We run open-die forges where bars are still carried between furnace and hammer on slung tongs, which is slow and puts people too near the work. We want a ride-on, wheeled forging manipulator with tongs, which we will build for our own forges.

1. It carries a hot bar of 1,000 kg, with a load moment of 2,000 kg m at the jaws. It holds rounds of 60 to 250 mm, and its jaws open to at least 300 mm.
2. It turns the bar endlessly either way, at up to 35 rpm.
3. It lifts the bar by at least 450 mm and keeps it level without correction by the driver. At mid-height it also tilts the bar 10° up or down.
4. The bar stays gripped under the hammer. With full load it must yield at least 30 mm downward and 40 mm lengthwise under a blow.
5. It travels at 90 m/min on a flat floor and can turn about a point within its own width.
6. It stays within 4.8 m long, 2.4 m wide and 2.7 m high, and weighs no more than 10 t.
7. If the power or a supply line fails, the bar must neither drop nor come loose.
8. Power comes from our overhead cable: 400 V three-phase, for a 22 kW main motor.
9. It works in radiant heat, scale and dust. The driver sits on board with a clear view of the jaws.
10. Our fitters must be able to change worn jaws on the machine without a press.
11. We need six a year. It is a mid-priced working machine: cost matters, but less than standing time.
12. Our steel fabrication and machine shop will build it. The lathe takes about 350 mm diameter and 500 mm length. The milling machine takes single plates and blocks, but not large welded frames.

# The design

**What the bar does to the machine**

A 200 mm round of 1,000 kg is about 4 m long. Gripped by its end, its centre lies 2 m ahead of the jaws, which is the 2,000 kg m asked for. With the jaw pins 1.7 m ahead of the front axle, the tipping moment is 9.81 kN × 3.7 m = 36 kN m.

The second case is a driver who lifts while the bar is caught under the hammer. The lift must then stall before the rear wheel rises. The third is the blow itself, which no rigid structure should have to take.

**Three supports and a frame open to the front**

I use two twin-tyred front wheels and one steered, driven rear wheel. Car-type steering at 35° would turn about a point 2,005 / tan 35° = 2.9 m from the centre line. The rear wheel swings 80°, which brings that point to 0.35 m. Driving the front wheels would give better grip, but needs two wheel drives that run at different speeds in every turn.

The frame is a U of 40 mm side plates, so the tong carrier hangs between the front wheels. Two ballast slabs at the rear weigh 1.12 × 0.65 × 0.08 m × 7,850 = 457 kg each and add 21 kN m against tipping. I estimate that 43 kN at the jaws would lift the rear wheel, which is 43 × 1.7 = 73 kN m over the front axle. The lift cylinders are limited to 60 bar, which allows about 25 kN at the jaws. On a bar that is caught farther out the lift brings more to bear over the axle, but never more than 66 kN m. At 75 bar it would bring 72 at 2 m ahead of the jaws and more beyond, and the wheel could rise. Without the slabs the wheel would rise at 52, which even 60 bar reaches 2 m ahead of the jaws.

**Arms for the lift, and oil to keep it level**

A vertical mast with rollers 0.8 m apart would load them with 36 / 0.8 = 45 kN while they run through scale. Two pairs of plate arms on greased 100 mm pins need no tracks.

Two cylinders of 100 mm bore push 1,075 mm ahead of the arm pivot. At 60 bar they give 2 × 7,854 mm² × 6 MPa = 94 kN, or about 101 kN m. I allow about 35 for dead weight, which leaves 66, and the bar needs 9.81 × 4.68 = 46 kN m. Fully out, the 50 mm rod and its cylinder span 1,350 mm. Buckling would start near 350 kN, against 47 kN of load.

A parallel link would keep the carrier level, but the tilt would then need a mechanism of its own. Instead, two tilt cylinders of the same bore hang on the arms and hold the carrier's tail. A level lift moves them in the ratio 1,060 to 1,075, so with their rod sides in series the tail follows the nose to about 0.3°. A levelling valve keeps tilt pressure off the lift.

**Letting the blow through**

The carrier's nose hangs on two rods under coil springs. Each spring has 910 N/mm. The carrier alone puts 12 kN on it, and the rated bar brings that to 33. A spring fitted at 12 kN would give 23 mm as the bar is picked up: the nose would sink about 1.2° and the bar's centre about 95 mm, which would leave only about 405 mm of lift. So each spring is preloaded to 33 kN. A sleeve round the rod stands on the rod's eye and meets the hanger block from below; it holds the preload and stops the rebound. The spring reaches its stop at 48 kN. With 30 mm wire on a 120 mm mean diameter, that is 8 × 48,000 × 120 / (π × 30³) = 543 MPa. Its life under repeated blows is still to be worked out.

From preload to stop there are 17 mm of travel, and the full load leaves them all. The jaws lie 2,435 mm from the tail pins and the springs 1,060 mm, so the bar can still drop 39 mm. Two buffers, each with one preloaded spring squeezed either way, give 50 mm lengthwise.

**Turning the bar**

A radial piston motor of 800 N m drives the spindle through 18:42 and 25:56 teeth. That is 5.23:1 and 4.2 kN m before losses. A bar held 100 mm off its axis needs 1 kN m. A single stage of this ratio and module would need a 576 mm wheel, and the carrier is only 424 mm wide inside.

The spindle is a tube, 200 mm outside and 110 mm inside, in two self-aligning roller bearings 740 mm apart. The rated bar loads the front one with 54 kN.

**Gripping from the cool end**

A cylinder beside the jaws would sit in the heat. I put it on the spindle's tail, where it pulls a draw bar through the spindle. A 230 mm bore less the 90 mm rod gives 35,190 mm² × 16 MPa = 563 kN. Toggle links spread the levers' tails and shut the jaws.

The jaws have vees with a nearly flat root for thin bars and steep flanks for thick ones. The holding moment depends on friction against scale. I estimate 20 kN m on 200 to 230 mm bars and 18.4 on 250 mm, at a friction of 0.45.

A check valve sits directly on the grip cylinder, behind the rotary union and all hoses. An accumulator makes up small leaks.

**Drive, steering and power**

The pumps give 79 L/min at 140 bar: 18.4 kW of oil. For the 22 kW motor they need an efficiency of 18.4 / 22 = 0.84, to be checked on their data sheet. The wheel drive's 3 kN m on a 290 mm radius is 10 kN of pull, against about 3 kN of rolling resistance. Steering on the spot needs about 37 kN × 0.6 × 0.09 m = 2 kN m. The motor and chain give 900 × 47/13 = 3.3 kN m before losses.

**Six a year in this shop**

Frame, arms, fork and carrier are welded from cut S355 plate with turned bosses. None of them has a seat milled after welding:

- The gear wall is milled alone, then bolted and dowelled between the carrier's sides.
- The front bearing's housing is bedded in retaining compound.
- The slewing ring lies on 5 mm of poured grout on deck and fork.

The spindle is 1,033 mm long, too long for the lathe, so it is one ground diameter with flange and cap screwed to its ends. Tong head and tong arms are sand-cast, since their cored slots would be costly to cut from solid. Levers, pins and crosshead are 42CrMo4. Gears are case-hardened 16MnCr5.

Bearings, seals, motors, pumps, valves, tyres, slewing ring and seat are bought.

**Hoses and cables**

A four-way swivel on the steering axis and a two-way union on the spindle keep hoses from twisting. The pressure hoses to the carrier and the tilt cylinders hang in loops from a drilled beam ahead of the driver. The supply enters through a slip ring on a mast behind the seat.

**Assembly and service**

Frame, wheels and steering come first, then the lift cylinders. The finished carrier is lowered in, followed by the arms, tilt cylinders and hanger springs. The power pack goes in by crane before the driver's station closes the bay. Each jaw comes off with one keeper bolt and a loose pin.

**Check against the brief**

- Payload of 1,000 kg: met by the lift; the machine is still to be load-tested.
- 2,000 kg m: to be tested on bars of 200 to 230 mm, and to be worked out for thinner ones before release. Missed on 250 mm by about 6%, though a 1,000 kg bar of that size is only 2.6 m long and needs about 12 kN m. The grip has no margin for slippery scale: it needs a larger cylinder and stronger tongs, sized from friction tests on hot bars.
- Rounds of 60 to 250 mm and 300 mm opening: met, with 345 mm open and 46 mm between the shut vees.
- Endless rotation: met, through the union. 35 rpm: to be measured, as 79 / 0.4 / 5.23 = 37.8 rpm leaves only 7% for leakage.
- Lift: met, about 500 mm, also when the full load is picked up with the arms at their lowest.
- Level: within about 0.3° during the lift, to be tested. The preloaded springs don't give as the full load is picked up.
- Tilt at mid-height: met upward, with 13°. The cylinders allow 11° downward, but the floor stops a 4 m bar at about 8°, so the longest bars miss the 10°. Question to the buyer: will 8° do for these? More needs a higher spindle.
- Yield with full load: met, 39 mm down and 50 mm lengthwise.
- 90 m/min: to be measured with warm oil. 79 / (25 × 0.06) = 52.7 rpm gives 96 m/min before leakage.
- Turning point: met, 0.35 m from the centre line.
- Size: met, at 4,245 mm long as parked and under 4.5 m in any position, 2,040 mm wide with the door shut, and 2,430 mm high at the headrest.
- Mass: 8.5 t estimated, to be weighed.
- Holding on failure: check valves and burst valves are fitted; to be tested. Missed for smaller leaks in the lift and tilt hoses: below 80 L/min the burst valves stay open and the bar sinks. These cylinders need load-holding valves of their own.
- 400 V and 22 kW: met.
- Heat, scale and dust: missed for the driver, who has no screen against the heat; to be tested for the machine.
- View of the jaws: to be tested from the seat, 3.3 m behind them.
- Jaw change without a press: met, the pins have 0.3 mm of play.
- Six a year in this shop: most turned pieces fit the lathe. The wheel rims are too wide for it, and spindle, housing tube, piston rods and some others are too long, so these must be finished outside. Hours, cost and standing time have yet to be worked out, before release.

Weak spots, all still open:

- Levelling uses up tilt stroke. At the lowest lift the nose rises only about 1.6°, and the floor limits it downward. At full lift it hardly tips down. Question to the buyer: is more needed there? It takes longer tilt cylinders.
- With the full load moment the rear wheel carries only about 18 kN, so it may slip on scale. It has the only brake, so safe braking is missed: the front wheels need brakes too, sized against tipping.
- The lift's relief of 60 bar opens early under a blow. With the full load, (66 − 46) / 2.68 = 7 kN at the jaws starts to push the arms down, before the springs reach their stop at 2 × 15 × 1,060 / 2,435 = 13 kN, and the driver must lift and level again. A relief of 70 bar would end this, but needs about 10 kN m more ballast.
- Lighter bars yield only to harder blows. With empty jaws the springs start to give at 2 × 21 × 1,060 / 2,435 = 18 kN. Tongs and spindle must be checked by calculation for such blows.
- The jaw pins run dry. They need heat-proof paste at each jaw change, and a wear test.
- No screen stands between driver and work. One of heat-reflecting safety glass must be added, and the view tested through it. Its place has to be worked out first: the hose loops rise to about 2 m where it would stand, and the hand wheel turns only about 60 mm behind them.

Open points, not yet in the model that follows:

- Needed before release: stronger grip, front brakes, screen, load-holding valves on the cylinders, the lift's relief and ballast, and the buyer's answers on tilt.

design.py (build123d, millimetres) builds the pieces and their assembly, and ends with product, the parts list, where each made piece names the folder of its shop programs. Its other words: bodies: what moves as one, the first standing still; joins: how the copies of a body hold; joints: a tree, each at 0 in the pose drawn; stops: copies that meet at the end of a range; loops: pins that close a linkage; couples: gears, screws, belts and cables; rolls: how it runs on the floor; springs: their two ends; cables: drawn only; order: each copy with the way it comes from, and how far; show: about six seconds of the product at work; along: threaded on before the wire is fixed; carries: the load of its use; yearly: how many are made in a year; spec: the ratings, loads, sizes and flows of such a product; drives: what moves each axis; tools: tool points with their payload; tolerances: datums, sizes and fits that matter, by piece. Part 1 of 7:

FILE: design.py
"""X runs to the driver's left, y to the rear, z up; the origin lies on the floor between the front wheels.
Pairs of numbers on the side of the machine are (y, z). Bolt circles are (radius, count, first angle)."""
from math import acos, asin, atan2, cos, degrees, dist, hypot, pi, radians, sin, sqrt, tan

from build123d import *


SIDES = (1, -1)
PORT, PORT_PITCH, PORT_DEPTH, PASSAGE = 22, 1.5, 14, 10  # M22 x 1.5 ports to ISO 9974
PIPE_D, PIPE_WALL, PIPE_BEND = 16, 2, 35
WELD_GAP = 0.2  # on the diameter of a cut hole for a welded boss; the welder eases the hole until bosses in line sit on one mandrel
CUT_PLAY = 2  # on the diameter of a cut hole that takes a bolted spigot
PRESS, BUSH_PRESS = 0.06, 0.09  # on the diameter of a bearing's seat or a keyed hub, and of a bush or pin
NIPPLE_D, NIPPLE_DEPTH, GREASE_WAY, GREASE_GROOVE = 8, 10, 7, (1.5, 6)  # M8 x 1
KEY_PLAY = 0.1  # in the width of a hub's keyway
LEAD_L, LEAD_ANGLE = 3, 30  # the cone that leads a seal, a bearing or a tyre's band on
LEAD_D = 2 * LEAD_L * tan(radians(LEAD_ANGLE))
CLEARANCE = {6: 6.6, 8: 9, 10: 11, 12: 13.5, 16: 17.5, 20: 22, 24: 26, 30: 33}
HEX_HEAD = {8: (13, 5.3), 10: (16, 6.4), 12: (18, 7.5), 16: (24, 10), 20: (30, 12.5), 24: (36, 15), 30: (46, 18.7)}
CAP_HEAD = {6: (10, 5), 8: (13, 6), 10: (16, 8), 12: (18, 10), 16: (24, 14), 20: (30, 17)}

# Axes
PIVOT = (1020, 1270)
HANGER_TOP, HANGER_FOOT = (-285, 1045), (-285, 435)
LIFT_TOP, LIFT_FOOT = (-55, 1100), (-100, 170)
TILT_TOP, TILT_FOOT = (775, 1240), (775, 380)
BUFFER_PIN = (560, 665)
ARM_X, BUFFER_X = 385, 510
SPINDLE_Z, ROLL = 620, 6
STEER_Y = 2050
STEER_RANGE, GIVE, BUFFER_TRAVEL = 80, 17, 50  # the give is what the springs bear

# Frame
SIDE_X, SIDE_T, OUTER_X, OUTER_T = 590, 40, 845, 15
LEG_X = SIDE_X + SIDE_T
DECK_Z, SILL_Z, SILL_H, SILL_W, COVER_T, COVER_BEND = 1040, 340, 170, 100, 10, 25
LEG_FRONT_Y, GUARD, KNEE, SHOULDER, BODY_END_Y = 350, (270, 560), (625, 560), (1030, DECK_Z), 1900
SLOPE = atan2(SHOULDER[1] - KNEE[1], SHOULDER[0] - KNEE[0])
PEDESTAL_Y, PEDESTAL_L, PEDESTAL_T, PEDESTAL_Z, STRAP_T, STRAP_TOP = 900, 240, 100, 760, 40, 1445
SEAM = (PEDESTAL_Y, KNEE[1] + (PEDESTAL_Y - KNEE[0]) * tan(SLOPE) - COVER_T / cos(SLOPE))
COVER_LINE = ((GUARD[0], GUARD[1] - COVER_T), (KNEE[0] + COVER_T * tan(SLOPE / 2), KNEE[1] - COVER_T), SEAM)  # its underside
POST_YS, POST_L = (1050, 1750), 150
CROSS_Y, CROSS_Z, CROSS_T, CROSS_H, CROSS_FLOOR_T, LUG_H = (-240, 110), 100, 30, 190, 20, 120
BULKHEAD_Y, BULKHEAD_T, REAR_WALL_Y, REAR_WALL_T = 1420, 30, 2300, 30
STEER_DECK_Z, STEER_DECK_T = 800, 40
BALLAST_W, BALLAST_T, BALLAST_BOLTS = 1120, 80, [(s * 420, z) for s in SIDES for z in (980, 1350)]
FLOOR_Z, FLOOR_T, FLOOR_SEAM = 1500, 10, 1520
BAY_COVER_T, BAY_BOLT_YS, BAY_BOLT_ZS, BAY_POST_Y, BAY_POST_W = 4, (1950, 2240), (1130, 1430), 1480, 50
BAY_BOLTS = [*((y, DECK_Z - 25) for y in BAY_BOLT_YS), *((y, z) for y in (REAR_WALL_Y + REAR_WALL_T / 2, BAY_POST_Y) for z in BAY_BOLT_ZS)]
STATION_BOLTS = [(s * x, y) for x, y in ((300, BULKHEAD_Y + BULKHEAD_T / 2), (560, REAR_WALL_Y + REAR_WALL_T / 2)) for s in SIDES]
BULKHEAD_HOLE_D, BULKHEAD_HOLES, STEER_HOLE_D, AIR_WAY = 110, [(s * 258, 1250) for s in SIDES], 200, (290, 230)
PIVOT_BOSS_X, PIVOT_BOSS_D, PIVOT_BOSS_L, PIVOT_D, PIVOT_BOLTS = 620, 170, 130, 100, (67, 4, 45)
BUFFER_BOSS_D, BUFFER_BOSS_X, GUSSET_T = 130, 685, 20
RUNG, RUNG_X, RUNG_TOP, STEP_Y, STEP_T, STEP_BEND = 30, -810, 690, (1200, 1450), 8, 12  # the way up is sill, rung, side deck, step, floor
STEP_LINE = ((-680, DECK_Z), *((x, (DECK_Z + FLOOR_Z) / 2) for x in (-680, -840)))

# Wheels: press-on bands 580 x 180 for a 16 inch rim
TYRE_D, TYRE_W, TYRE_BAND_T, RIM_D, RIM_WALL, WHEEL_X = 580, 180, 10, 406.4, 20, 660
AXLE = (45, TYRE_D / 2)
RIM_STOCK = 0.8  # on the diameter of the rolled rim, which is too large for the lathe and is ground
RIM_BORE = RIM_D + RIM_STOCK - 2 * RIM_WALL
HUB_X, HUB_D, HUB_L, HUB_BOLTS, DISC_T, DISC_XS = 670, 210, 240, (91, 6, 0), 20, (735, 835)
WHEEL_BEARING, WHEEL_BEARING_XS, WHEEL_SEAL, AXLE_SPIGOT = (100, 150, 32), (690, 870), (130, 160, 15), 150
AXLE_SHIM_T = 0.5  # picked from 0.3 to 0.8 for 0.05 of end play

# Steered drive wheel
FORK_X, FORK_T, FORK_TOP_T, FORK_W, FORK_NOSE, SPROCKET_SPACER_T = 200, 50, 40, 400, 340, 14.5
DRIVE_BOLTS, DRUM_BOLTS, DRUM_D, DRIVE_SPIGOT = (110, 8, 22.5), (148, 8, 22.5), 240, 180
SLEW_INNER_BOLTS, SLEW_OUTER_BOLTS, SLEW_H, SLEW_STEP, SLEW_BORE = (170, 12, 15), (235, 12, 15), 60, 10, 290
SLEW_RACE_D, SLEW_D, SLEW_THREAD_L = 400, 520, 42
GROUT_T = 5  # resin takes up the warp of the welded deck and fork: it cures with the slewing ring's bolts slack, and leaves seats as flat as the ring
CHAIN_PITCH, ROLLER_D, CHAIN_W, CHAIN_H, SPROCKET_T, TOOTH_RELIEF = 38.1, 25.4, 53.4, 33.4, 24.1, 12  # chain 24B-1 and its teeth to ISO 606
BIG_TEETH, SMALL_TEETH = 47, 13
BIG_R, SMALL_R = (CHAIN_PITCH / 2 / sin(pi / n) for n in (BIG_TEETH, SMALL_TEETH))
BIG_WRAP, SMALL_WRAP, FREE_LINKS = 15, 2, 11  # links on each side of the line of centres
BIG_LAST = (BIG_R * sin(2 * pi * BIG_WRAP / BIG_TEETH), BIG_R * cos(2 * pi * BIG_WRAP / BIG_TEETH))
SMALL_LAST = (SMALL_R * sin(2 * pi * SMALL_WRAP / SMALL_TEETH), SMALL_R * cos(2 * pi * SMALL_WRAP / SMALL_TEETH))
CHAIN_SPAN = sqrt((FREE_LINKS * CHAIN_PITCH) ** 2 - (BIG_LAST[0] - SMALL_LAST[0]) ** 2) - BIG_LAST[1] - SMALL_LAST[1]
SPROCKET_Z = STEER_DECK_Z - GROUT_T - SLEW_H - SLEW_STEP - SPROCKET_T
FORK_Z = SPROCKET_Z - SPROCKET_SPACER_T - GROUT_T - FORK_TOP_T
STEER_MOTOR_BOLTS, STEER_SHAFT_D, STEER_KEY, STEER_SPIGOT, PEG_R, PEG_D, STOP_D = (80, 4, 45), 40, (12, 8), 125, 340, 40, 50
MOTOR_PLATE, MOTOR_PLATE_BOLTS, CHAIN_TAKE_UP = (300, 200, 15), [(s * 115, y) for s in SIDES for y in (-50, 50)], 40
MOTOR_PLATE_Z, MOTOR_WINDOW, SPROCKET_HUB, STEER_KEY_L, END_WASHER = STEER_DECK_Z - MOTOR_PLATE[2], (170, 200), (80, 82), 70, (60, 8)
SWIVEL_D, SWIVEL_H, SWIVEL_STEM, SWIVEL_FLANGE, SWIVEL_BOLTS, SWIVEL_PIN = 125, 200, (100, 80), (170, 15), (73, 4, 45), (12, 120)  # the pin: its diameter and radius
SWIVEL_Z = FORK_Z + FORK_TOP_T

# Arms
ARM_T, ARM_GAP = 30, 170
ARM_PLATE_XS = (ARM_X - ARM_GAP / 2 - ARM_T, ARM_X + ARM_GAP / 2)
ARM_KNEE, ARM_BACK, ARM_CHIN, ARM_END_R = (30, 1297), (760, 1410), (-60, 1020), 150
ARM_HUB_D, ARM_HUB_X, CROSS_TUBE_D, PIVOT_BUSH = 180, (260, 611), 160, (120, 140, 8)  # bush: outside, length, collar
TIP_D, TIP_L, TIP_BOLTS = 150, 44, (44, 4, 45)
TILT_BOSS_D, TILT_BOSS_L, TILT_BOLTS = 130, 36, (47, 4, 45)
TRUNNION_D, TRUNNION_BUSH, TIP_FLANGE_T, TILT_FLANGE_T = 60, (70, 22), 18, 22
LIFT_BOSS_D, LIFT_BOSS_L = 90, 96
HUB_GREASE_X, HUB_GREASE_ANGLE = 555, 60

# Cylinders: z runs from the closed end of the barrel toward the rod
BORE, BARREL_D, BARREL_L, ROD_D, ROD_L, SOCKET = 100.1, 120, 550, 50, 630, 10
HEAD_W, HEAD_Y, HEAD_T, HEAD_PORT = 150, (-80, 110), 60, (30, 30)
TILT_HEAD_Y = (-65, HEAD_Y[1])  # short at the rear, where it swings past the front beam
COLLAR_D, COLLAR_Z, COLLAR_L, GLAND_T, SCRAPER_T, GLAND_BOLTS = 165, 535, 80, 25, 10, (67, 6, 30)  # the bolts straddle the collar's port
GLAND_Z = COLLAR_Z + COLLAR_L
FEED_R, FEED_ANGLE, FEED_Z, FEED_WAY, BANJO_T, BANJO_SEAT = 95, 105, 575, 26, 30, 50  # the feed pipe sits in fittings, and is put on after welding
FEED = (FEED_R * cos(radians(FEED_ANGLE)), FEED_R * sin(radians(FEED_ANGLE)))
PISTON_SEAL, ROD_SEAL, GLAND_RING = (85, BORE, 12), (ROD_D, 65, 22), (92, 5)
GLAND_BUSH, WIPER, SCRAPER_SPIGOT = (60, 40), (ROD_D, 60, 7), 3
ROD_SEAL_Z = GLAND_T - SCRAPER_SPIGOT - ROD_SEAL[2]
BURST_VALVE_L, BURST_PORT_DEPTH = 24, 42  # a cartridge under the hose of each closed end
ROD_RING, ROD_RING_GROOVE = (49.2, 3), (54.6, 4)  # shuts the way past the piston's screw
EYE_T, EYE_R, EYE_NECK, EYE_BEARING, EYE_PIN_D = 60, 55, 70, (50, 75, 35), 49.9
RING_W, RING_L, RING_T, RING_Z = 166, 180, 100, 370
PISTON_L, PISTON_WEB, GLAND_NOSE = 120, 39, 45
STOP_RING_D, STOP_RING_T = 54, 2  # a piston bottoms on this ring, which leaves the port open to its crown
LIFT_STOP = 30  # a neck on the lift piston ends the stroke before the carrier, pushed fully back, can meet the cross tube

# Hangers and buffers
BLOCK, BLOCK_TOP, HANGER_D, GUIDE_BUSH, NIPPLE_Z = (140, 155, 218), 105, 70, (80, 50), 26
HANGER_EYE_R, HANGER_EYE_T, HANGER_NECK, HANGER_ROD_L, STUD_D, STUD_L, STUD_ROOT = 60, 100, 120, 840, 48, 110, (36, 55)
# A hanger spring has 910 N/mm: 33 kN as fitted, which is its load with 1,000 kg at 2,000 kg m, 48 kN and 550 MPa (static, EN 13906-1) at the stop
HANGER_SPRING, SPRING_CAP_T = (150, 30, 262), 20  # outside, wire, fitted length
REBOUND_SLEEVE = (84, 96, HANGER_TOP[1] + BLOCK_TOP - BLOCK[2] - HANGER_FOOT[1] - HANGER_NECK)  # bore, outside, length; its bore clears the rod's weld
SIDE_PIN_D, SIDE_BUSH, SIDE_EYE_R, BUFFER_NECK = 80, (95, 80), 70, 80
EYE_FLAT, EYE_SCREW_ANGLE, EYE_SCREW_PITCH = 65, 60, 38  # the tips of two screws enter the bush of a buffer's eye and lock it
BUFFER_D, BUFFER_BORE, BUFFER_L, BUFFER_THREAD, BUFFER_ROD_D = 130, 110, 410, (114, 40), 60
# The tube's shoulders bear on the outer half of a buffer spring's ground ends, and the rod's on the inner half, so that it is squeezed either way:
# 280 N/mm, 6 kN before it moves, 20 kN at the stop
BUFFER_SPRING, SEAT_D, SEAT_T, PLUNGER_D, PLUG_T, PLUG_L = (105, 20, 310), 84, 12, 62, 15, 75
BUFFER_BUSH, BUFFER_WIPER, BUFFER_CAP_T = (BUFFER_ROD_D, 70, 40), (BUFFER_ROD_D, 70, 7), 80
SEAT_ROOM, PLUNGER_L = (SEAT_D + 2, SEAT_T + BUFFER_TRAVEL), BUFFER_SPRING[2]
PLUNGER_Z = BUFFER_NECK + PLUG_L
BUFFER_ROD_L = dist(BUFFER_PIN, HANGER_FOOT) - BUFFER_NECK - PLUNGER_Z - PLUNGER_L - SEAT_T

# Carrier
CARRIER_X, CARRIER_T, CARRIER_Y, CARRIER_Z, NOSE_L, NOSE_TOP_T = 212, 20, -350, (360, 845), 185, 20
FRONT_WALL_T, GEAR_WALL_Y, GEAR_WALL_T, CASE_T, CASE_COVER_T, SKIN_T = 80, 380, 60, 149.5, 30, 15
CASE_Y, GEAR_WALL_TOP = GEAR_WALL_Y + GEAR_WALL_T, 1000
FRONT_COVER_D, FRONT_COVER_T, FRONT_COVER_BOLTS = 440, 40, (195, 8, 22.5)
COVER_BOSS_D, COVER_RIM_T, COVER_SINK = 360, 20, (20, 12.5)
# The gear wall carries all seats of the gearing. It is machined alone, and bolted and dowelled between the side plates, whose free ends draw in on it
WALL_BOLT_ZS, WALL_DOWEL_ZS, WALL_DOWEL, WALL_MID_Y, SKIN_END_Y = (400, 470, 790, 960), (435, 900), (16, 50), GEAR_WALL_Y + GEAR_WALL_T / 2, 260
# The spindle's bearings align themselves, and sit in turned housings: one pressed into the gear wall, one bedded in retaining compound in the welded front wall
HOUSING_OUTSIDE, HOUSING_BORE, HOUSING_FLANGE, HOUSING_BED, BEARING_FLOAT = 320, 260, (336, 10), 0.3, 2
HOUSING_SPIGOT, HOUSING_RING, HOUSING_RING_Z, TUBE_PLAY = (300, 25), (292, 5), 12, (0.2, 0.5)  # play on the diameter and at each end
FRONT_BEARING_Y, TUBE_YS = CARRIER_Y - HOUSING_FLANGE[1], (CARRIER_Y + FRONT_WALL_T + 5, GEAR_WALL_Y - HOUSING_FLANGE[1])
# Housings, tube and gear case hold one bath of 30 L of gear oil CLP 320. At the sight glass it covers the spindle's bearings and gear,
# and the counter wheel and the countershaft's rollers dip into it. The faces of the case and of the front cover get flange sealant
FILLER_Y = -282  # the plug behind the front bearing
SIGHT_GLASS, CASE_BREATHER = (95, 840), (60, 1110)  # (x, z) on the case cover
TAIL_BOSS_D, TRUNNION_SPIGOT = 100, 80
TIE_Y, TIE_T, TIE_Z = 812, 40, (325, 405)  # takes the tail pins' moment off the side plates
HOUSING_D = 280.1  # F7 for the spindle's bearings
# Holes for the mill's table screws, all outside the oil bath
CLAMP_D, FRONT_WALL_CLAMPS, GEAR_WALL_CLAMPS = 8, (190, 6, 0), [(s * x, z) for s in SIDES for x, z in ((130, 395), (190, 845))]
SPINDLE_BEARING, FRONT_SEAL, REAR_SEAL, COUNTER_BEARING = (200, 280, 60), (220, 250, 15), (300, 340, 20), (50, 90, 23)
FIRST_STAGE, SECOND_STAGE, BACKLASH = (6, 18, 42), (6, 25, 56), 0.4  # module, pinion, wheel
COUNTER_Z = SPINDLE_Z + SECOND_STAGE[0] * sum(SECOND_STAGE[1:]) / 2
MOTOR_Z = COUNTER_Z + FIRST_STAGE[0] * sum(FIRST_STAGE[1:]) / 2
FIRST_Y, FIRST_W, SECOND_Y, SECOND_W = 448, 50, 508, 75
COUNTER_D, COUNTER_KEY, GEAR_SEAT_D, GEAR_KEY, MOTOR_SHAFT_D, MOTOR_KEY = 60, (18, 11), SPINDLE_BEARING[0], (32, 18), 45, (14, 9)  # DIN 6885 keys
MOTOR_BOLTS, MOTOR_SPIGOT, MOTOR_FLANGE_T = (120, 5, 90), 160, 20
CASE_R, CASE_TOP_R, CASE_WALL, COUNTER_FLOAT = 210, 135, 28, 1
CASE_LEAN = degrees(asin((CASE_R - CASE_TOP_R) / (MOTOR_Z - SPINDLE_Z)))
CASE_RIM = [((CASE_R + (CASE_TOP_R - CASE_R) * up - CASE_WALL / 2) * cos(radians(angle)),
             SPINDLE_Z + (MOTOR_Z - SPINDLE_Z) * up + (CASE_R + (CASE_TOP_R - CASE_R) * up - CASE_WALL / 2) * sin(radians(angle)))
            for up, angle in ((0, -68), (0, -25), (0.1, CASE_LEAN), (0.5, CASE_LEAN), (0.9, CASE_LEAN), (1, 60), (0.7, CASE_LEAN))]
CASE_DOWEL_D, CASE_DOWEL_L, CASE_DOWEL_SEAT = 10, 45, 25
CASE_BOLTS, CASE_DOWELS = [(s * x, z) for s in SIDES for x, z in CASE_RIM[:-1]], [(s * CASE_RIM[-1][0], CASE_RIM[-1][1]) for s in SIDES]
STAY_W, STAY_T, STAY_BEND, STAY_SCREW_XS = 70, 5, 10, (20, -20)

# Spindle and grip cylinder: places along y
FLANGE_D, FLANGE_Y, FLANGE_T, HEAD_FLANGE_T, FLANGE_BOLTS = 480, -430, 50, 40, (200, 8, 22.5)
PILOT_D, PILOT_L, END_BOLTS, SPINDLE_BORE, SPINDLE_RECESS = 120, 20, (80, 10, 18), 110, 10
SPINDLE_D, SPINDLE_CHROME = GEAR_SEAT_D - 0.08, 0.055  # one ground tube, as it is too long for the lathe, chromed up to m5 for the bearings
GRIP_Y = SECOND_Y + SECOND_W
SPINDLE_ENDS, CAP_T, CAP_SPIGOT = (FLANGE_Y - SPINDLE_RECESS, GRIP_Y + SPINDLE_RECESS), 45, (220, 5)
GRIP_D, GRIP_BORE, GRIP_L, GRIP_DEPTH, GRIP_HEAD_T, GRIP_SPIGOT_L, GRIP_BOLTS = 300, 230, 188, 140, 35, 15, (132.5, 12, 15)
GRIP_SLOT_W, GRIP_SLOT_DEPTH = 10, 2  # across the head's face: it leads the oil behind the bottomed piston and on to the pilot way
GRIP_PISTON_L, GRIP_SEAL, GRIP_ROD_D, GRIP_ROD_L, WRENCH_BOLTS = 50, (205, GRIP_BORE, 26), 90, 160, (75, 4, 45)
BAR_SEAL, BAR_BUSH = (GRIP_ROD_D, 110, 18), (100, 20)  # the spindle's cap backs the seal
UNION_FLANGE, UNION_RECESS, UNION_BOLTS, UNION_PORT_R, UNION_L, UNION_PEG = (120, 12), 3, (48, 4, 45), 26, 82, (12, 25)  # the peg: its diameter and radius
# The draw stud runs through the draw bar, and the piston is screwed down on both with 3,800 N m: 450 kN keep the bar pressed at any pull
BAR_D, BAR_BORE, BAR_L, DRAW_D, DRAW_PITCH, DRAW_GRIP, DRAW_DEPTH = 100, 60, 1050, 56, 4, 70, 82
OIL_WAY_RING, OIL_WAY_SEAT = (15.5, 2.5), (20.5, 1.9)
# The grip's check valve lies on a flat on the cylinder's side, where it stays clear of the cross tube. Places on it are (across, along) from its inlet
CHECK_VALVE, CHECK_FLAT, CHECK_Z, CHECK_PORTS, PILOT_WAY = (56, 140, 30), 147, 110, [(0, 0), (0, -56), (16, 58)], 5  # inlet, rod side, pilot
CHECK_SCREWS, CHECK_SINK = [(s * 16, y) for s in SIDES for y in (-30, 30)], (11, 6.5)

# Tongs: (x, y) in the plane of the levers
MAIN_PIN, LOCK_PIN, JAW_PIN = (190, -1025), (368, -1020), (125, -1660)
TAIL_PIN, CROSSHEAD_X, LINK_L, LINK_R, LINK_PLAY = (175, -755), 48, 160, 45, 1
CROSSHEAD_Y = TAIL_PIN[1] - sqrt(LINK_L**2 - (TAIL_PIN[0] - CROSSHEAD_X) ** 2)
CROSSHEAD_D, CROSSHEAD_FLATS, RAM_D, RAM_L = 200, (-55, 100), 100, 378  # along y from its pins
RAM_SHANK, RAM_ROOT = RAM_D - 0.2, 70  # ground from its root to its end
RAM_BUSH, SLEEVE_D, SLEEVE_Y, SLEEVE_COLLAR = (RAM_D, 120, 120), 160, -670, (220, 15)  # they guide the crosshead when the work lies on one jaw
ROOT_Y = FLANGE_Y - FLANGE_T - HEAD_FLANGE_T
ROOT_W, ROOT_H, CHEEK_H, CHEEK_R, CHEEK_FRONT_Y = 296, 290, 250, 120, -1150
ROOT_CORE_W, ROOT_CORE_H = 170, 170
SLOT_Y, SLOT_H, FORK_GAP_Y, FORK_GAP_H, NOSE_BLOCK = -660, 128, -900, 164, (260, -1130, -1245, 216)
MAIN_PIN_D, SMALL_PIN_D, LINK_PIN_D, CHEEK_BOSS_D, CHEEK_FLANGE_D, CHEEK_BOSS_H = 70, 50, 60, 100, 195, 30
CHEEK_SEAT_Z, CHEEK_EDGE, LIFTING_HOLE, NOSE_MARK = CHEEK_H / 2 - 2, 20, (0, -1110), (-1225, -60)
PIVOT_SLEEVE, ARM_SEAT_D, LINK_BUSH = (90, 144), 110, (LINK_PIN_D, 70, 60)  # hardened
PIN_NIPPLE_D, PIN_WAY, PIN_OUTLET, PIN_WINDOW_D, GUN_HOLE_D = 10, 9, 5, 72, 20  # M10 x 1, and the ways to the link pins through the lower cheek
GUN_HOLE = (115, -765)  # under a tail pin when the tongs are open
HOT_PLAY = 0.3  # on the diameter of the main pins and the jaws' pins
LEVER_CLAMPS = [(235, -875), (290, -1060), (255, -960)]  # holes for the mill's table screws
LEVER_T, LINK_T, TONG_ARM_T, TONGUE_T, DRAFT, CAST_PLAY = 60, 25, 150, 100, 2, 3  # play: on each side of a face that stays as cast
TONGUE_END, TONGUE_R, TONGUE_FLAT = (JAW_PIN[0] + 10, JAW_PIN[1] - 10), 50, 16  # centre of the round end; the ingate is cut off at its flat
# A link pin slides in from below. Its head carries the lower link, and two screws draw its end down on the floor of the blind upper link
LINK_PIN_SHANK, LINK_PIN_HEAD, BLIND_LINK_T, BLIND_DEPTH = LINK_PIN_D - 0.2, (68, 5), 30, 21
LINK_SCREWS, LINK_SCREW_SINK, NIPPLE_SINK, LINK_FIT = [(0, s * 19) for s in SIDES], (14, 12), (20, 3), 0.05
LINK_SEATS = (LINK_PIN_D + LINK_FIT, LINK_PIN_D - PRESS)  # in the lower link: the crosshead's pin slides, and the tail's is pressed in at the bench
LINK_Z = LEVER_T / 2 + LINK_PLAY
LINK_PIN_L = LINK_T + 2 * LINK_Z + BLIND_DEPTH
JAW_X, JAW_Y, JAW_L, JAW_H, JAW_RANGE = (25, 165), -1580, 160, 160, (-22.0, 10.2)
JAW_VEE, JAW_MOUTH, JAW_ANGLES = 22, 59, (12, 32)  # depth and half width; the steep flanks wedge a thick bar, and the flat root takes a thin one

# Tank and driver's station
TANK_X, TANK_Y, TANK_TOP, TANK_T, TANK_BEND, LID_T = (400, 860), (1180, 1800), 1720, 6, 14, 12
TANK_LINE = ((TANK_X[0], TANK_Y[0]), (TANK_X[1], TANK_Y[0]), (TANK_X[1], TANK_Y[1]), (TANK_X[0], TANK_Y[1]))
MANHOLE, MANHOLE_SIZE, MANHOLE_RIM, MANHOLE_TS = (1470, 1275), (420, 330), 36, (15, 2, 6)  # ring, gasket, cover
BEAM_Y, BEAM_W, BEAM_H, BEAM_L, BEAM_LAP = 940, 100, 80, 1320, 6
BEAM_TOP, BEAM_MID, HOSE_ROW, PIPE_ROW = FLOOR_Z + BEAM_H, FLOOR_Z + BEAM_H / 2, 965, 1015
STATION_POST, STATION_POST_Y = 60, 1115
VALVE_X, VALVE_Y, VALVE, VALVE_PORT_XS, VALVE_PORT_Y = 265, 1180, (200, 200, 190), (-75, -25, 25, 75), -60
VALVE_FOOT_PORTS = [*((x, y) for x in (-60, 60) for y in (10, 60)), (0, 35)]  # x outward: the main line's pair, the lift cylinders', and the pilot line's
VALVE_WAY_Y, VALVE_WAY = 35, (170, 100)  # the floor's opening under a bank
LEVELLER, LEVELLER_X, LEVELLER_SCREWS = (100, 86, 60), 28, [(x, VALVE_WAY_Y + s * 33) for s in SIDES for x in (-12, 32)]  # under the right bank, x outward
TAP_PORT, TANK_PORT, ACCUMULATOR_PORT = (-70, 60), (-30, 60), (45, 70)  # (y, z) on a bank's outer side
VALVE_FEET, LEVER_PIVOT, LEVER_L = [(x, s * 112) for s in SIDES for x in (-70, 70)], (70, 225), 290
MOTOR_HOSE_X, UNION_HOSE_X, INNER_HOSE_X, OUTER_HOSE_X = BEAM_HOSE_XS = (125, 175, 355, 405)
LOOP_TOP = 1860
CONSOLE_W, CONSOLE_T, CONSOLE_TOP, COLUMN_BOLTS, COLUMN_LEAN = 300, 10, 1785, [(s * 70, z) for s in SIDES for z in (1690, 1745)], 25
CONSOLE_Y = BEAM_Y + BEAM_W + CONSOLE_T
COLUMN_FOOT, COLUMN_L, HAND_WHEEL_D = (1130, 1720), 150, 330
SEAT_Y, SEAT_BOLTS = 1680, [(s * 130, y) for s in SIDES for y in (-130, 130)]
# The seat stands on the floor and the feet in a well, so that the thighs pass under the hand wheel. The bulkhead is the well's back
WELL_X, WELL_Z, WELL_T, WELL_BEND, WELL_BACK = 155, 1120, 5, 10, BULKHEAD_Y - 2
WELL_LINE = ((1170, FLOOR_Z - FLOOR_T), (1170, 1370), (1110, 1310), (1110, WELL_Z))  # its front steps forward for the toes, under the pipes
SCREEN_X, SCREEN_Y, SCREEN_Z, SCREEN_BAR, SCREEN_FRAME_T = (-525, 330), 2030, (1780, 2360), 35, 4
MAST, MAST_D, MAST_L, MAST_SCREW_Z = (495, 2130), 110, 790, -20
CABINET, CABINET_SIZE, CABINET_FEET = (-580, 1775), (210, 400, 360), [(x, s * 212) for s in SIDES for x in (-70, 70)]
LEAD_X, SMALL_LEAD_YS, LARGE_LEAD_YS, LEAD_WAY = 55, range(-150, -21, 32), (40, 100), (66, 320)  # the cable glands under the cabinet
PEDAL, PEDAL_FEET, PEDAL_PORT_XS, PEDAL_WAY = (0, 1240), [(s * 95, 0) for s in SIDES], (-54, -18, 18, 54), (150, 50)
FLOOR_HOLE_D, COLUMN_HOLE, TANK_HOLE, SEAT_HOLE = 70, (0, 1110), (320, 1590), (0, 1912)
FLOOR_HOLES = [COLUMN_HOLE, TANK_HOLE, SEAT_HOLE, MAST]
FILTER, GREASE_PUMP, HAND_PUMP, BREATHER, LEVEL_SWITCH = (740, 1280), (730, 1440), (590, 1500), (520, 1690), (470, 1330)
FILTER_FEET, GREASE_PUMP_FEET, HAND_PUMP_FEET = ([(s * x, s * y) for s in SIDES] for x, y in ((0, 82), (75, 0), (0, 65)))
FILTER_BOWL_D, PUMP_TUBE_D, SUCTION, SUCTION_D, PORT_BOSS = 90, 14, (450, 1080), 38, (40, 14)
TANK_DRAINS = [(1560, 1090), (1740, 1090)]  # (y, z) on the inner wall, for the motors' leak oil
GAUGE = (118, 1745)
RELIEF_X, RELIEF_BOLTS, RELIEF_PORT_X, RELIEF_GALLERY_Y = 545, [(0, s * 28) for s in SIDES], 18, 975
DOOR_POST, DOOR_POST_X, DOOR_POST_YS, DOOR_POST_TOP = 40, -825, (915, 1630), 1910
DOOR_HINGE, DOOR_W, DOOR_Z, DOOR_T, DOOR_BAR, DOOR_OPEN, HINGE_ZS = (-869, 1630), 705, (1070, 1890), 2, 20, 20, (1170, 1690)
DOOR_BOLT_Z, DOOR_BOLT_L, DOOR_BOLT_THROW = DOOR_Z[1] - DOOR_BAR / 2, 90, 25
DOOR_STOP_D, DOOR_STOP_Z = 16, 1800  # the shut door lies on it with its bolt before the hole
HOOK_D, HOOK_BEND, HOOK = 6, 8, [(540, 1885), (540, 1850), (630, 1815), (570, 1770)]  # along the door from its hinge, and z
POST_TIE_Z, TOP_RAIL, TOP_RAIL_L, TOP_RAIL_Z = 1052, 25, 255, 1888
GRAB_D, GRAB_WALL, GRAB_BEND = 25, 2.5, 50
GRAB_RAIL = [(DOOR_POST_X, DOOR_POST_YS[1] - DOOR_POST / 2 - out, z) for out, z in ((0, 1150), (100, 1150), (100, 1720), (0, 1720))]

# Power pack
PACK_X, PACK_HEIGHT, MOTOR_FEET = 70, 180, [(x, s * 139.5) for s in SIDES for x in (-400, -121)]  # IEC 180 L feet
PACK_BASE, PACK_BASE_T, MOUNT_H, MOUNTS = ((-445, 160), (-235, 235)), 20, 40, [(x, s * 205) for s in SIDES for x in (-400, 125)]
BELL_L, BELL_BOLTS, BELL_FLANGE_T, PUMP_BOLTS, PUMP_FLANGE_T, PUMP_KEY = 190, (150, 4, 45), 18, (73, 2, 0), 15, (6, 6)  # IEC flange FF 300, SAE B pump flange
PACK_BASE_Z = STEER_DECK_Z + STEER_DECK_T + MOUNT_H
PACK_Z = PACK_BASE_Z + PACK_BASE_T + PACK_HEIGHT
COOLER, COOLER_FEET = (0, 1230), [(s * 175, z) for s in SIDES for z in (-110, 110)]

# Steel pipes, corner by corner from union to union
UNION_SEAT, ELBOW_REACH, HOSE_END_L = 16, 24, 75  # from the port's face to the end of the pipe, to an elbow's axis, and to the hose
VALVE_RUNS = [(s, n) for s in SIDES for n in range(4) if (s, n) != (1, 2)]  # side and place of each bank port that is piped to the beam
VALVE_FAN = (VALVE_X + VALVE_PORT_XS[0] - MOTOR_HOSE_X, VALVE_Y + VALVE_PORT_Y - PIPE_ROW)
VALVE_PIPE = [(0, 0, BEAM_TOP + UNION_SEAT), (0, 0, LOOP_TOP), (0, hypot(*VALVE_FAN), LOOP_TOP), (0, hypot(*VALVE_FAN), FLOOR_Z + VALVE[2] + UNION_SEAT)]
ELBOW_X, ELBOW_Z, TAP_Y, TANK_PORT_Y = VALVE_X + VALVE[0] / 2 + ELBOW_REACH, FLOOR_Z + TANK_PORT[1] + UNION_SEAT, VALVE_Y + TAP_PORT[0], VALVE_Y + TANK_PORT[0]
TANK_INLETS, INLET_Y, CROSS_PIPE_Y = [(780, 1075), (815, 1125)], TANK_Y[0] - PORT_BOSS[1], (HOSE_ROW + PIPE_ROW) / 2
CROSS_PIPE = [(-ELBOW_X, TANK_PORT_Y, ELBOW_Z), *((x, y, 1690) for x, y in ((-ELBOW_X, TANK_PORT_Y), (-520, TANK_PORT_Y), (-520, CROSS_PIPE_Y), (TANK_INLETS[1][0], CROSS_PIPE_Y),
                                                                            (TANK_INLETS[1][0], INLET_Y - ELBOW_REACH))),
              (TANK_INLETS[1][0], INLET_Y - ELBOW_REACH, TANK_INLETS[1][1] + UNION_SEAT)]
RETURN_PIPE = [(ELBOW_X, TANK_PORT_Y, ELBOW_Z), (ELBOW_X, TANK_PORT_Y, 1660), (620, PIPE_ROW, 1660), (620, PIPE_ROW, 1890), (820, 1150, 1890), (820, 1680, 1890),
               (820, 1680, TANK_TOP + UNION_SEAT)]
PRESSURE_PIPE = [(ELBOW_X, TAP_Y, ELBOW_Z), (ELBOW_X, TAP_Y, 1660), (RELIEF_X - RELIEF_PORT_X, PIPE_ROW, 1660), (RELIEF_X - RELIEF_PORT_X, PIPE_ROW, BEAM_TOP + UNION_SEAT)]
RELIEF_PIPE = [(620, BEAM_Y - UNION_SEAT, BEAM_MID), (620, 850, BEAM_MID), (590, 850, TANK_INLETS[0][1]),
               *((TANK_INLETS[0][0], y, TANK_INLETS[0][1]) for y in (850, INLET_Y - UNION_SEAT))]
DRAIN_D, DRAIN_WALL, DRAIN_BEND, DRAIN_Y, DRAIN_PORT, DRAIN_REACH, DISTRIBUTOR_D = 10, 1.5, 25, 165, 14, 12, 150  # the rotation motor's leak oil
DRAIN_PIPE = [(x, DRAIN_Y, z) for x, z in ((UNION_SEAT, MOTOR_Z - DISTRIBUTOR_D / 2 - DRAIN_REACH), (188, MOTOR_Z - DISTRIBUTOR_D / 2 - DRAIN_REACH), (188, 1120))]
ANGLE_END = (62, 160)  # out from the rotation motor's port, and up to the hose


def bridge(z, *plan):
    """A pipe under the beam that leads a line over to the other side."""
    return [(*plan[0], FLOOR_Z - UNION_SEAT), *((*spot, z) for spot in plan), (*plan[-1], FLOOR_Z - UNION_SEAT)]


BRIDGE_Y, BRIDGE_ZS = 1150, (1425, 1395)
ROTATION_PIPE = bridge(BRIDGE_ZS[0], (UNION_HOSE_X, PIPE_ROW), (-MOTOR_HOSE_X, HOSE_ROW))
GRIP_PIPE = bridge(BRIDGE_ZS[1], (-MOTOR_HOSE_X, PIPE_ROW), (UNION_HOSE_X, HOSE_ROW))
SERIES_PIPE, TILT_PIPE = (bridge(z, (left, HOSE_ROW), (left, BRIDGE_Y), (-right, BRIDGE_Y), (-right, HOSE_ROW))
                          for z, left, right in ((BRIDGE_ZS[0], INNER_HOSE_X, OUTER_HOSE_X), (BRIDGE_ZS[1], OUTER_HOSE_X, INNER_HOSE_X)))
HOSE_PORTS = [(s * x, HOSE_ROW) for s in SIDES for x in BEAM_HOSE_XS]
TOP_PORTS = [*HOSE_PORTS, *((s * BEAM_HOSE_XS[n], PIPE_ROW) for s, n in VALVE_RUNS), PRESSURE_PIPE[-1][:2]]
BOTTOM_PORTS = [pipe[end][:2] for pipe in (ROTATION_PIPE, GRIP_PIPE, SERIES_PIPE, TILT_PIPE) for end in (0, -1)]
CROSS_WAY_XS = (MOTOR_HOSE_X, OUTER_HOSE_X, -UNION_HOSE_X, -INNER_HOSE_X, -OUTER_HOSE_X)  # where a pipe feeds the hose in front of it

UP = (Align.CENTER, Align.CENTER, Align.MIN)
DOWN = (Align.CENTER, Align.CENTER, Align.MAX)


# Sketches

def counterclockwise(points):
    area = sum(a[0] * b[1] - a[1] * b[0] for a, b in zip(points, [*points[1:], points[0]]))
    return list(points) if area > 0 else list(points)[::-1]


def outline(*corners, plane=Plane.XY):
    """A polygon of corners (u, v), or (u, v, radius) where they are rounded."""
    with BuildSketch(plane) as sketch:
        Polygon(*[corner[:2] for corner in counterclockwise(corners)], align=None)
        for u, v, radius in (corner for corner in corners if len(corner) == 3):
            fillet(sketch.vertices().sort_by_distance((u, v, 0))[0], radius)
    return sketch.sketch


def lobes(*circles):
    """The outline of a band drawn counterclockwise round circles (u, v, radius); a corner has radius 0, a hollow a negative one."""
    def on(circle, angle):
        return (circle[0] + circle[2] * cos(angle), circle[1] + circle[2] * sin(angle))

    pairs = list(zip(circles, [*circles[1:], circles[0]]))
    normals = [atan2(b[1] - a[1], b[0] - a[0]) - acos((a[2] - b[2]) / dist(a[:2], b[:2])) for a, b in pairs]
    with BuildSketch() as sketch:
        with BuildLine():
            for k, (a, b) in enumerate(pairs):
                if a[2]:
                    turn = (normals[k] - normals[k - 1]) % (2 * pi) - (2 * pi if a[2] < 0 else 0)
                    ThreePointArc(on(a, normals[k - 1]), on(a, normals[k - 1] + turn / 2), on(a, normals[k]))
                Line(on(a, normals[k]), on(b, normals[k]))
        make_face()
    return sketch.sketch


def turned(*corners):
    """The half section of a round piece from corners (diameter, z), or (diameter, z, chamfer)."""
    sharp, points = [Vector(corner[0] / 2, corner[1]) for corner in corners], []
    for k, corner in enumerate(corners):
        ways = [(sharp[j % len(sharp)] - sharp[k]).normalized() * corner[2] for j in (k - 1, k + 1)] if len(corner) == 3 else [Vector()]
        points += [tuple(sharp[k] + way)[:2] for way in ways]
    return outline(*points, plane=Plane.XZ)


def sleeve(bore, outside, length, edge=1):
    """The half section of a plain ring with its edges broken."""
    return turned((bore, 0, edge), (outside, 0, edge), (outside, length, edge), (bore, length, edge))


def folded(line, thickness, radius):
    """The section of a plate that lies to the left of line, with radius inside its bends."""
    points = [Vector(point) for point in line]
    lefts = [Vector(-(b - a).Y, (b - a).X).normalized() for a, b in zip(points, points[1:])]
    steps = [lefts[0], *((a + b) / (1 + a.dot(b)) for a, b in zip(lefts, lefts[1:])), lefts[-1]]
    other = [tuple(point + step * thickness)[:2] for point, step in zip(points, steps)]
    outer = [thickness if a.cross(b).Z > 0 else 0 for a, b in zip(lefts, lefts[1:])]
    return outline(line[0], *((*p, radius + more) for p, more in zip(line[1:], outer)), line[-1], other[-1],
                   *[(*p, radius + thickness - more) for p, more in zip(other[1:], outer)][::-1], other[0])


def teeth(module, count):
    """A spur gear of 20 degrees with a tooth on +x: involute flanks on the fillet that the hob's corner leaves."""
    pitch, pressure, corner = module * count / 2, radians(20), 0.2 * module
    half, depth, tip = pi / 2 / count - BACKLASH / 4 / pitch, 1.25 * module - corner, pitch + module
    fillet_points, flank = [], []
    for run in (depth / tan(pressure) * share for share in (0, 0.05, 0.12, 0.25, 0.5, 0.75, 1)):
        x, y = (value * (1 + corner / hypot(run, depth)) for value in (run, depth))
        fillet_points.append((hypot(x, pitch - y), half + (depth * tan(pressure) + corner / cos(pressure) + run) / pitch - atan2(x, pitch - y)))
    for radius in (fillet_points[-1][0] + (tip - fillet_points[-1][0]) * (k / 4) ** 1.5 for k in range(1, 5)):
        roll = acos(pitch * cos(pressure) / radius)
        flank.append((radius, half + tan(pressure) - pressure - tan(roll) + roll))

    def at(point, middle, side):
        return (point[0] * cos(middle + side * point[1]), point[0] * sin(middle + side * point[1]))

    with BuildSketch() as sketch:
        with BuildLine():
            for middle in (2 * pi * k / count for k in range(count)):
                for side in SIDES:
                    Spline(*[at(point, middle, side) for point in fillet_points])
                    Spline(*[at(point, middle, side) for point in (fillet_points[-1], *flank)])
                RadiusArc(at(flank[-1], middle, -1), at(flank[-1], middle, 1), -tip)
                RadiusArc(at(fillet_points[0], middle, 1), at(fillet_points[0], middle + 2 * pi / count, -1), -fillet_points[0][0])
        make_face()
    return sketch.sketch


def sprocket(count, radius):
    """A chain wheel with a roller seat on +y."""
    seat, points = ROLLER_D / 2 + 0.3, []
    with BuildSketch() as sketch:
        with BuildLine():
            for k in range(count):
                spot = Rot(0, 0, -360 * k / count) * Pos(0, radius)
                flank = 30 + 90 / count
                ends = [Vector(s * seat * cos(radians(flank)), -seat * sin(radians(flank))) for s in (-1, 1)]
                tips = [end + Vector(s * sin(radians(flank) * 0.7), cos(radians(flank) * 0.7)) * 14 for s, end in zip((-1, 1), ends)]
                a, b, c, d, e = ((spot * Pos(p)).position for p in (tips[0], ends[0], Vector(0, -seat), ends[1], tips[1]))
                Line(a, b)
                ThreePointArc(b, c, d)
                Line(d, e)
                points.append((a, e))
            for (_, end), (start, _) in zip(points, [*points[1:], points[0]]):
                Line(end, start)
        make_face()
    return sketch.sketch


def keyed_bore(diameter, key):
    """A bore with its keyway toward +x."""
    with BuildSketch() as sketch:
        Circle(diameter / 2)
        Rectangle(keyway_top(diameter, key), key[0] + KEY_PLAY, align=(Align.MIN, Align.CENTER))
    return sketch.sketch


def keyway_floor(diameter, key):
    return diameter / 2 - round(0.6 * key[1])


def keyway_top(diameter, key):
    return keyway_floor(diameter, key) + key[1] + 0.4


def oval(inset=0):
    """The outline of the tank's cleaning cover."""
    with BuildSketch() as sketch:
        SlotOverall(MANHOLE_SIZE[0] - 2 * inset, MANHOLE_SIZE[1] - 2 * inset, rotation=90)
    return sketch.sketch


MANHOLE_BOLTS = [((MANHOLE_SIZE[1] - MANHOLE_RIM) / 2 * cos(radians(a)), s * ((MANHOLE_SIZE[0] - MANHOLE_SIZE[1]) / 2 + (MANHOLE_SIZE[1] - MANHOLE_RIM) / 2 * sin(radians(a))))
                 for s in SIDES for a in range(0, 181, 45)]
SCREEN_SCREWS = [(SCREEN_X[0] + SCREEN_BAR / 2 + (SCREEN_X[1] - SCREEN_X[0] - SCREEN_BAR) * u, SCREEN_Z[0] + SCREEN_BAR / 2 + (SCREEN_Z[1] - SCREEN_Z[0] - SCREEN_BAR) * v)
                 for u, v in [*((u, v) for u in (0, 1) for v in (0.1, 0.5, 0.9)), *((u, v) for v in (0, 1) for u in (0.15, 0.5, 0.85))]]


def hollow_section(width, height, wall):
    """A cold-formed rectangular tube."""
    with BuildSketch() as sketch:
        RectangleRounded(width, height, 2 * wall)
        RectangleRounded(width - 2 * wall, height - 2 * wall, wall, mode=Mode.SUBTRACT)
    return sketch.sketch


def annulus(bore, outside):
    with BuildSketch() as sketch:
        Circle(outside / 2)
        Circle(bore / 2, mode=Mode.SUBTRACT)
    return sketch.sketch


def panel(u, v):
    """A rectangle between u[0] and u[1], v[0] and v[1]."""
    return outline((u[0], v[0]), (u[1], v[0]), (u[1], v[1]), (u[0], v[1]))


# Places

def across(x, at, s=1):
    """z points outward on side s, from x at (y, z)."""
    return Location(Plane((s * x, *at), x_dir=(0, 1, 0), z_dir=(s, 0, 0)))


def inward(x, at, s=1):
    return across(-x, at, -s)


def upright(x, thickness, s=1):
    """For a plate drawn in (y, z), with its inner face at x on side s."""
    return across(x if s > 0 else -x - thickness, (0, 0))


def ahead(y, x=0, z=0):
    """z points forward; the piece's (x, y) are the machine's (x, z)."""
    return Location(Plane((x, y, z), x_dir=(1, 0, 0), z_dir=(0, -1, 0)))


def astern(y, x=0, z=0):
    """z points to the rear."""
    return Location(Plane((x, y, z), x_dir=(1, 0, 0), z_dir=(0, 1, 0)))


def strut(x, start, toward):
    """z runs from one pin toward another, and x stays the machine's."""
    return Location(Plane((x, *start), x_dir=(1, 0, 0), z_dir=(0, toward[0] - start[0], toward[1] - start[1])))


def under(z=0):
    """z points down from that height."""
    return Pos(0, 0, z) * Rot(180, 0, 0)


def shifted(places, by):
    return [(by[0] + x, by[1] + y) for x, y in places]

def window(centre, size):
    """An opening with round corners."""
    return outline(*((centre[0] + x * size[0] / 2, centre[1] + y * size[1] / 2, 15) for x, y in ((1, 1), (-1, 1), (-1, -1), (1, -1))))


def circle(bolts):
    return PolarLocations(*bolts).local_locations


def bolt_places(bolts, z):
    return [Pos(0, 0, z) * spot for spot in circle(bolts)]


# Frame

def make_side_plate():
    with BuildPart() as plate:
        extrude(outline((CROSS_Y[0], CROSS_Z), (200, CROSS_Z), (340, SILL_Z, 100), (BULKHEAD_Y + BULKHEAD_T, SILL_Z), (BULKHEAD_Y + BULKHEAD_T, STEER_DECK_Z, 60),
                        (REAR_WALL_Y, STEER_DECK_Z), (REAR_WALL_Y, DECK_Z), (765, DECK_Z, 60), (475, 780, 60), (350, 780, 100), (-55, 660, 15), (-80, 690, 15), (-140, 690, 25),
                        (-170, 640, 40), (-170, 350, 40), (CROSS_Y[0], CROSS_Z + CROSS_H)), SIDE_T)
        with Locations(AXLE):
            Hole((AXLE_SPIGOT + WELD_GAP) / 2)
        with Locations(BUFFER_PIN):
            Hole((BUFFER_BOSS_D + WELD_GAP) / 2)
        with Locations(*BAY_BOLTS[:2]):
            Hole(10 / 2)
    return plate.part


def make_outer_plate():
    sill_top, lip = SILL_Z + SILL_H, 8
    with BuildPart() as plate:
        extrude(outline((LEG_FRONT_Y, SILL_Z), (BODY_END_Y, SILL_Z), (BODY_END_Y, DECK_Z), (SHOULDER[0] - lip, DECK_Z), (KNEE[0] - lip, KNEE[1], 40), GUARD,
                        (GUARD[0], GUARD[1] - 30), (LEG_FRONT_Y, 440)), OUTER_T)
        extrude(outline((800, sill_top, 15), (POST_YS[0], sill_top, 15), (POST_YS[0], 850, 15)), OUTER_T, mode=Mode.SUBTRACT)
        extrude(outline(*((y, z, 15) for y, z in ((POST_YS[0] + POST_L, sill_top), (POST_YS[1], sill_top), (POST_YS[1], 840), (POST_YS[0] + POST_L, 840)))), OUTER_T,
                mode=Mode.SUBTRACT)
    return plate.part


def make_leg_cover():
    with BuildPart() as cover:
        extrude(folded(COVER_LINE, COVER_T, COVER_BEND), OUTER_X - LEG_X)
    return cover.part


def make_slope_plate():
    with BuildPart() as plate:
        extrude(panel((0, OUTER_X - LEG_X - PEDESTAL_T), (0, 213)), COVER_T)
    return plate.part


def make_side_deck():
    front, notch = SHOULDER[0] + 8, LEG_X + PEDESTAL_T
    with BuildPart() as deck:
        extrude(outline((notch, front), (OUTER_X, front), (OUTER_X, BODY_END_Y), (LEG_X, BODY_END_Y), (LEG_X, PEDESTAL_Y + PEDESTAL_L), (notch, PEDESTAL_Y + PEDESTAL_L)), COVER_T)
    return deck.part


def make_leg_front():
    with BuildPart() as plate:
        extrude(panel((0, OUTER_X - LEG_X), (SILL_Z, GUARD[1] - COVER_T)), OUTER_T)
    return plate.part


def make_leg_floor():
    with BuildPart() as plate:
        extrude(panel((0, OUTER_X - SILL_W - LEG_X), (LEG_FRONT_Y + OUTER_T, BULKHEAD_Y + BULKHEAD_T)), OUTER_T)
    return plate.part


def make_sill():
    with BuildPart() as sill:
        extrude(hollow_section(SILL_W, SILL_H, 8), BODY_END_Y - LEG_FRONT_Y - OUTER_T)
    return sill.part


def make_frame_post():
    with BuildPart() as post:
        extrude(hollow_section(SILL_W, POST_L, 8), DECK_Z - COVER_T - SILL_Z - SILL_H)
    return post.part


def make_rung():
    with BuildPart() as rung:
        extrude(hollow_section(RUNG, RUNG, 3), POST_YS[1] - POST_YS[0] - POST_L)
    return rung.part


def make_step():
    with BuildPart() as step:
        extrude(folded(STEP_LINE, STEP_T, STEP_BEND), STEP_Y[1] - STEP_Y[0])
    return step.part


def make_pedestal():
    with BuildPart() as pedestal:
        extrude(panel((PEDESTAL_Y, PEDESTAL_Y + PEDESTAL_L), (PEDESTAL_Z, PIVOT[1])), PEDESTAL_T)
        with Locations(PIVOT):
            Hole((PIVOT_BOSS_D + WELD_GAP) / 2)
    return pedestal.part


def make_pedestal_strap():
    with BuildPart() as strap:
        extrude(outline((PEDESTAL_Y + 5, PIVOT[1]), (PEDESTAL_Y + PEDESTAL_L - 5, PIVOT[1]), (PEDESTAL_Y + PEDESTAL_L - 30, STRAP_TOP, 25), (PEDESTAL_Y + 25, STRAP_TOP, 25)),
                STRAP_T)
        with Locations(PIVOT):
            Hole((PIVOT_BOSS_D + WELD_GAP) / 2)
    return strap.part


def make_pivot_boss():
    with BuildPart() as boss:
        revolve(sleeve(PIVOT_D + 0.1, PIVOT_BOSS_D, PIVOT_BOSS_L), Axis.Z)
        with Locations(*bolt_places(PIVOT_BOLTS, PIVOT_BOSS_L)):
            Hole(12 / 2, 24)
    return boss.part


def make_buffer_boss():
    with BuildPart() as boss:
        revolve(sleeve(SIDE_PIN_D, BUFFER_BOSS_D, BUFFER_BOSS_X - BUFFER_X - SIDE_BUSH[1] / 2 - 1), Axis.Z)
    return boss.part


def make_boss_gusset():
    height = BUFFER_BOSS_X - LEG_X - 3
    with BuildPart() as gusset:
        extrude(outline((0, 0), (150, 0), (150, 12), (20, height), (0, height)), GUSSET_T)
    return gusset.part


def make_cross_floor():
    with BuildPart() as plate:
        extrude(panel((-LEG_X - 15, LEG_X + 15), (CROSS_Y[0] - 15, CROSS_Y[1] + 15)), CROSS_FLOOR_T)
    return plate.part


def make_front_cross_plate():
    with BuildPart() as plate:
        extrude(panel((-SIDE_X, SIDE_X), (0, CROSS_H)), CROSS_T)
    return plate.part


def make_rear_cross_plate():
    with BuildPart() as plate:
        extrude(panel((-SIDE_X, SIDE_X), (0, LUG_H)), CROSS_T)
    return plate.part


def make_foot_lug():
    with BuildPart() as lug:
        extrude(panel((CROSS_Y[0] + CROSS_T, CROSS_Y[1] - CROSS_T), (CROSS_Z, CROSS_Z + LUG_H)), CROSS_T)
        with Locations(LIFT_FOOT):
            Hole((EYE_PIN_D + 0.3) / 2)
    return lug.part


def make_bulkhead():
    top = FLOOR_Z - FLOOR_T
    with BuildPart() as plate:
        extrude(outline((-SIDE_X, SILL_Z), (SIDE_X, SILL_Z), (SIDE_X, DECK_Z), (TANK_X[0] - 12, DECK_Z), (TANK_X[0] - 12, top), (-SIDE_X, top)), BULKHEAD_T)
        with Locations(*BULKHEAD_HOLES):
            Hole(BULKHEAD_HOLE_D / 2)
        extrude(window(COOLER, AIR_WAY), BULKHEAD_T, mode=Mode.SUBTRACT)
        with Locations(*shifted(COOLER_FEET, COOLER)):
            Hole(10 / 2)
        with Locations(*(astern(top, x, BULKHEAD_T / 2) for x, _ in STATION_BOLTS[:2])):
            Hole(12 / 2, 26)
    return plate.part


def make_steering_deck():
    front, end = BULKHEAD_Y + BULKHEAD_T - STEER_Y, REAR_WALL_Y + REAR_WALL_T + 2 * BALLAST_T - STEER_Y
    with BuildPart() as deck:
        extrude(panel((-SIDE_X, SIDE_X), (front, end)), STEER_DECK_T)
        Hole(STEER_HOLE_D / 2)
        with PolarLocations(*SLEW_OUTER_BOLTS):
            Hole(CLEARANCE[16] / 2)
        extrude(window((0, -CHAIN_SPAN), MOTOR_WINDOW), STEER_DECK_T, mode=Mode.SUBTRACT)
        with Locations(*shifted(MOTOR_PLATE_BOLTS, (0, -CHAIN_SPAN))):
            Hole(16 / 2)
        with Locations(*((PACK_X + x, y, STEER_DECK_T) for x, y in MOUNTS)):
            Hole(12 / 2, 22)
        with Locations((0, SWIVEL_PIN[1], STEER_DECK_T)):
            Hole(SWIVEL_PIN[0] / 2 - 0.01, 20)
    return deck.part
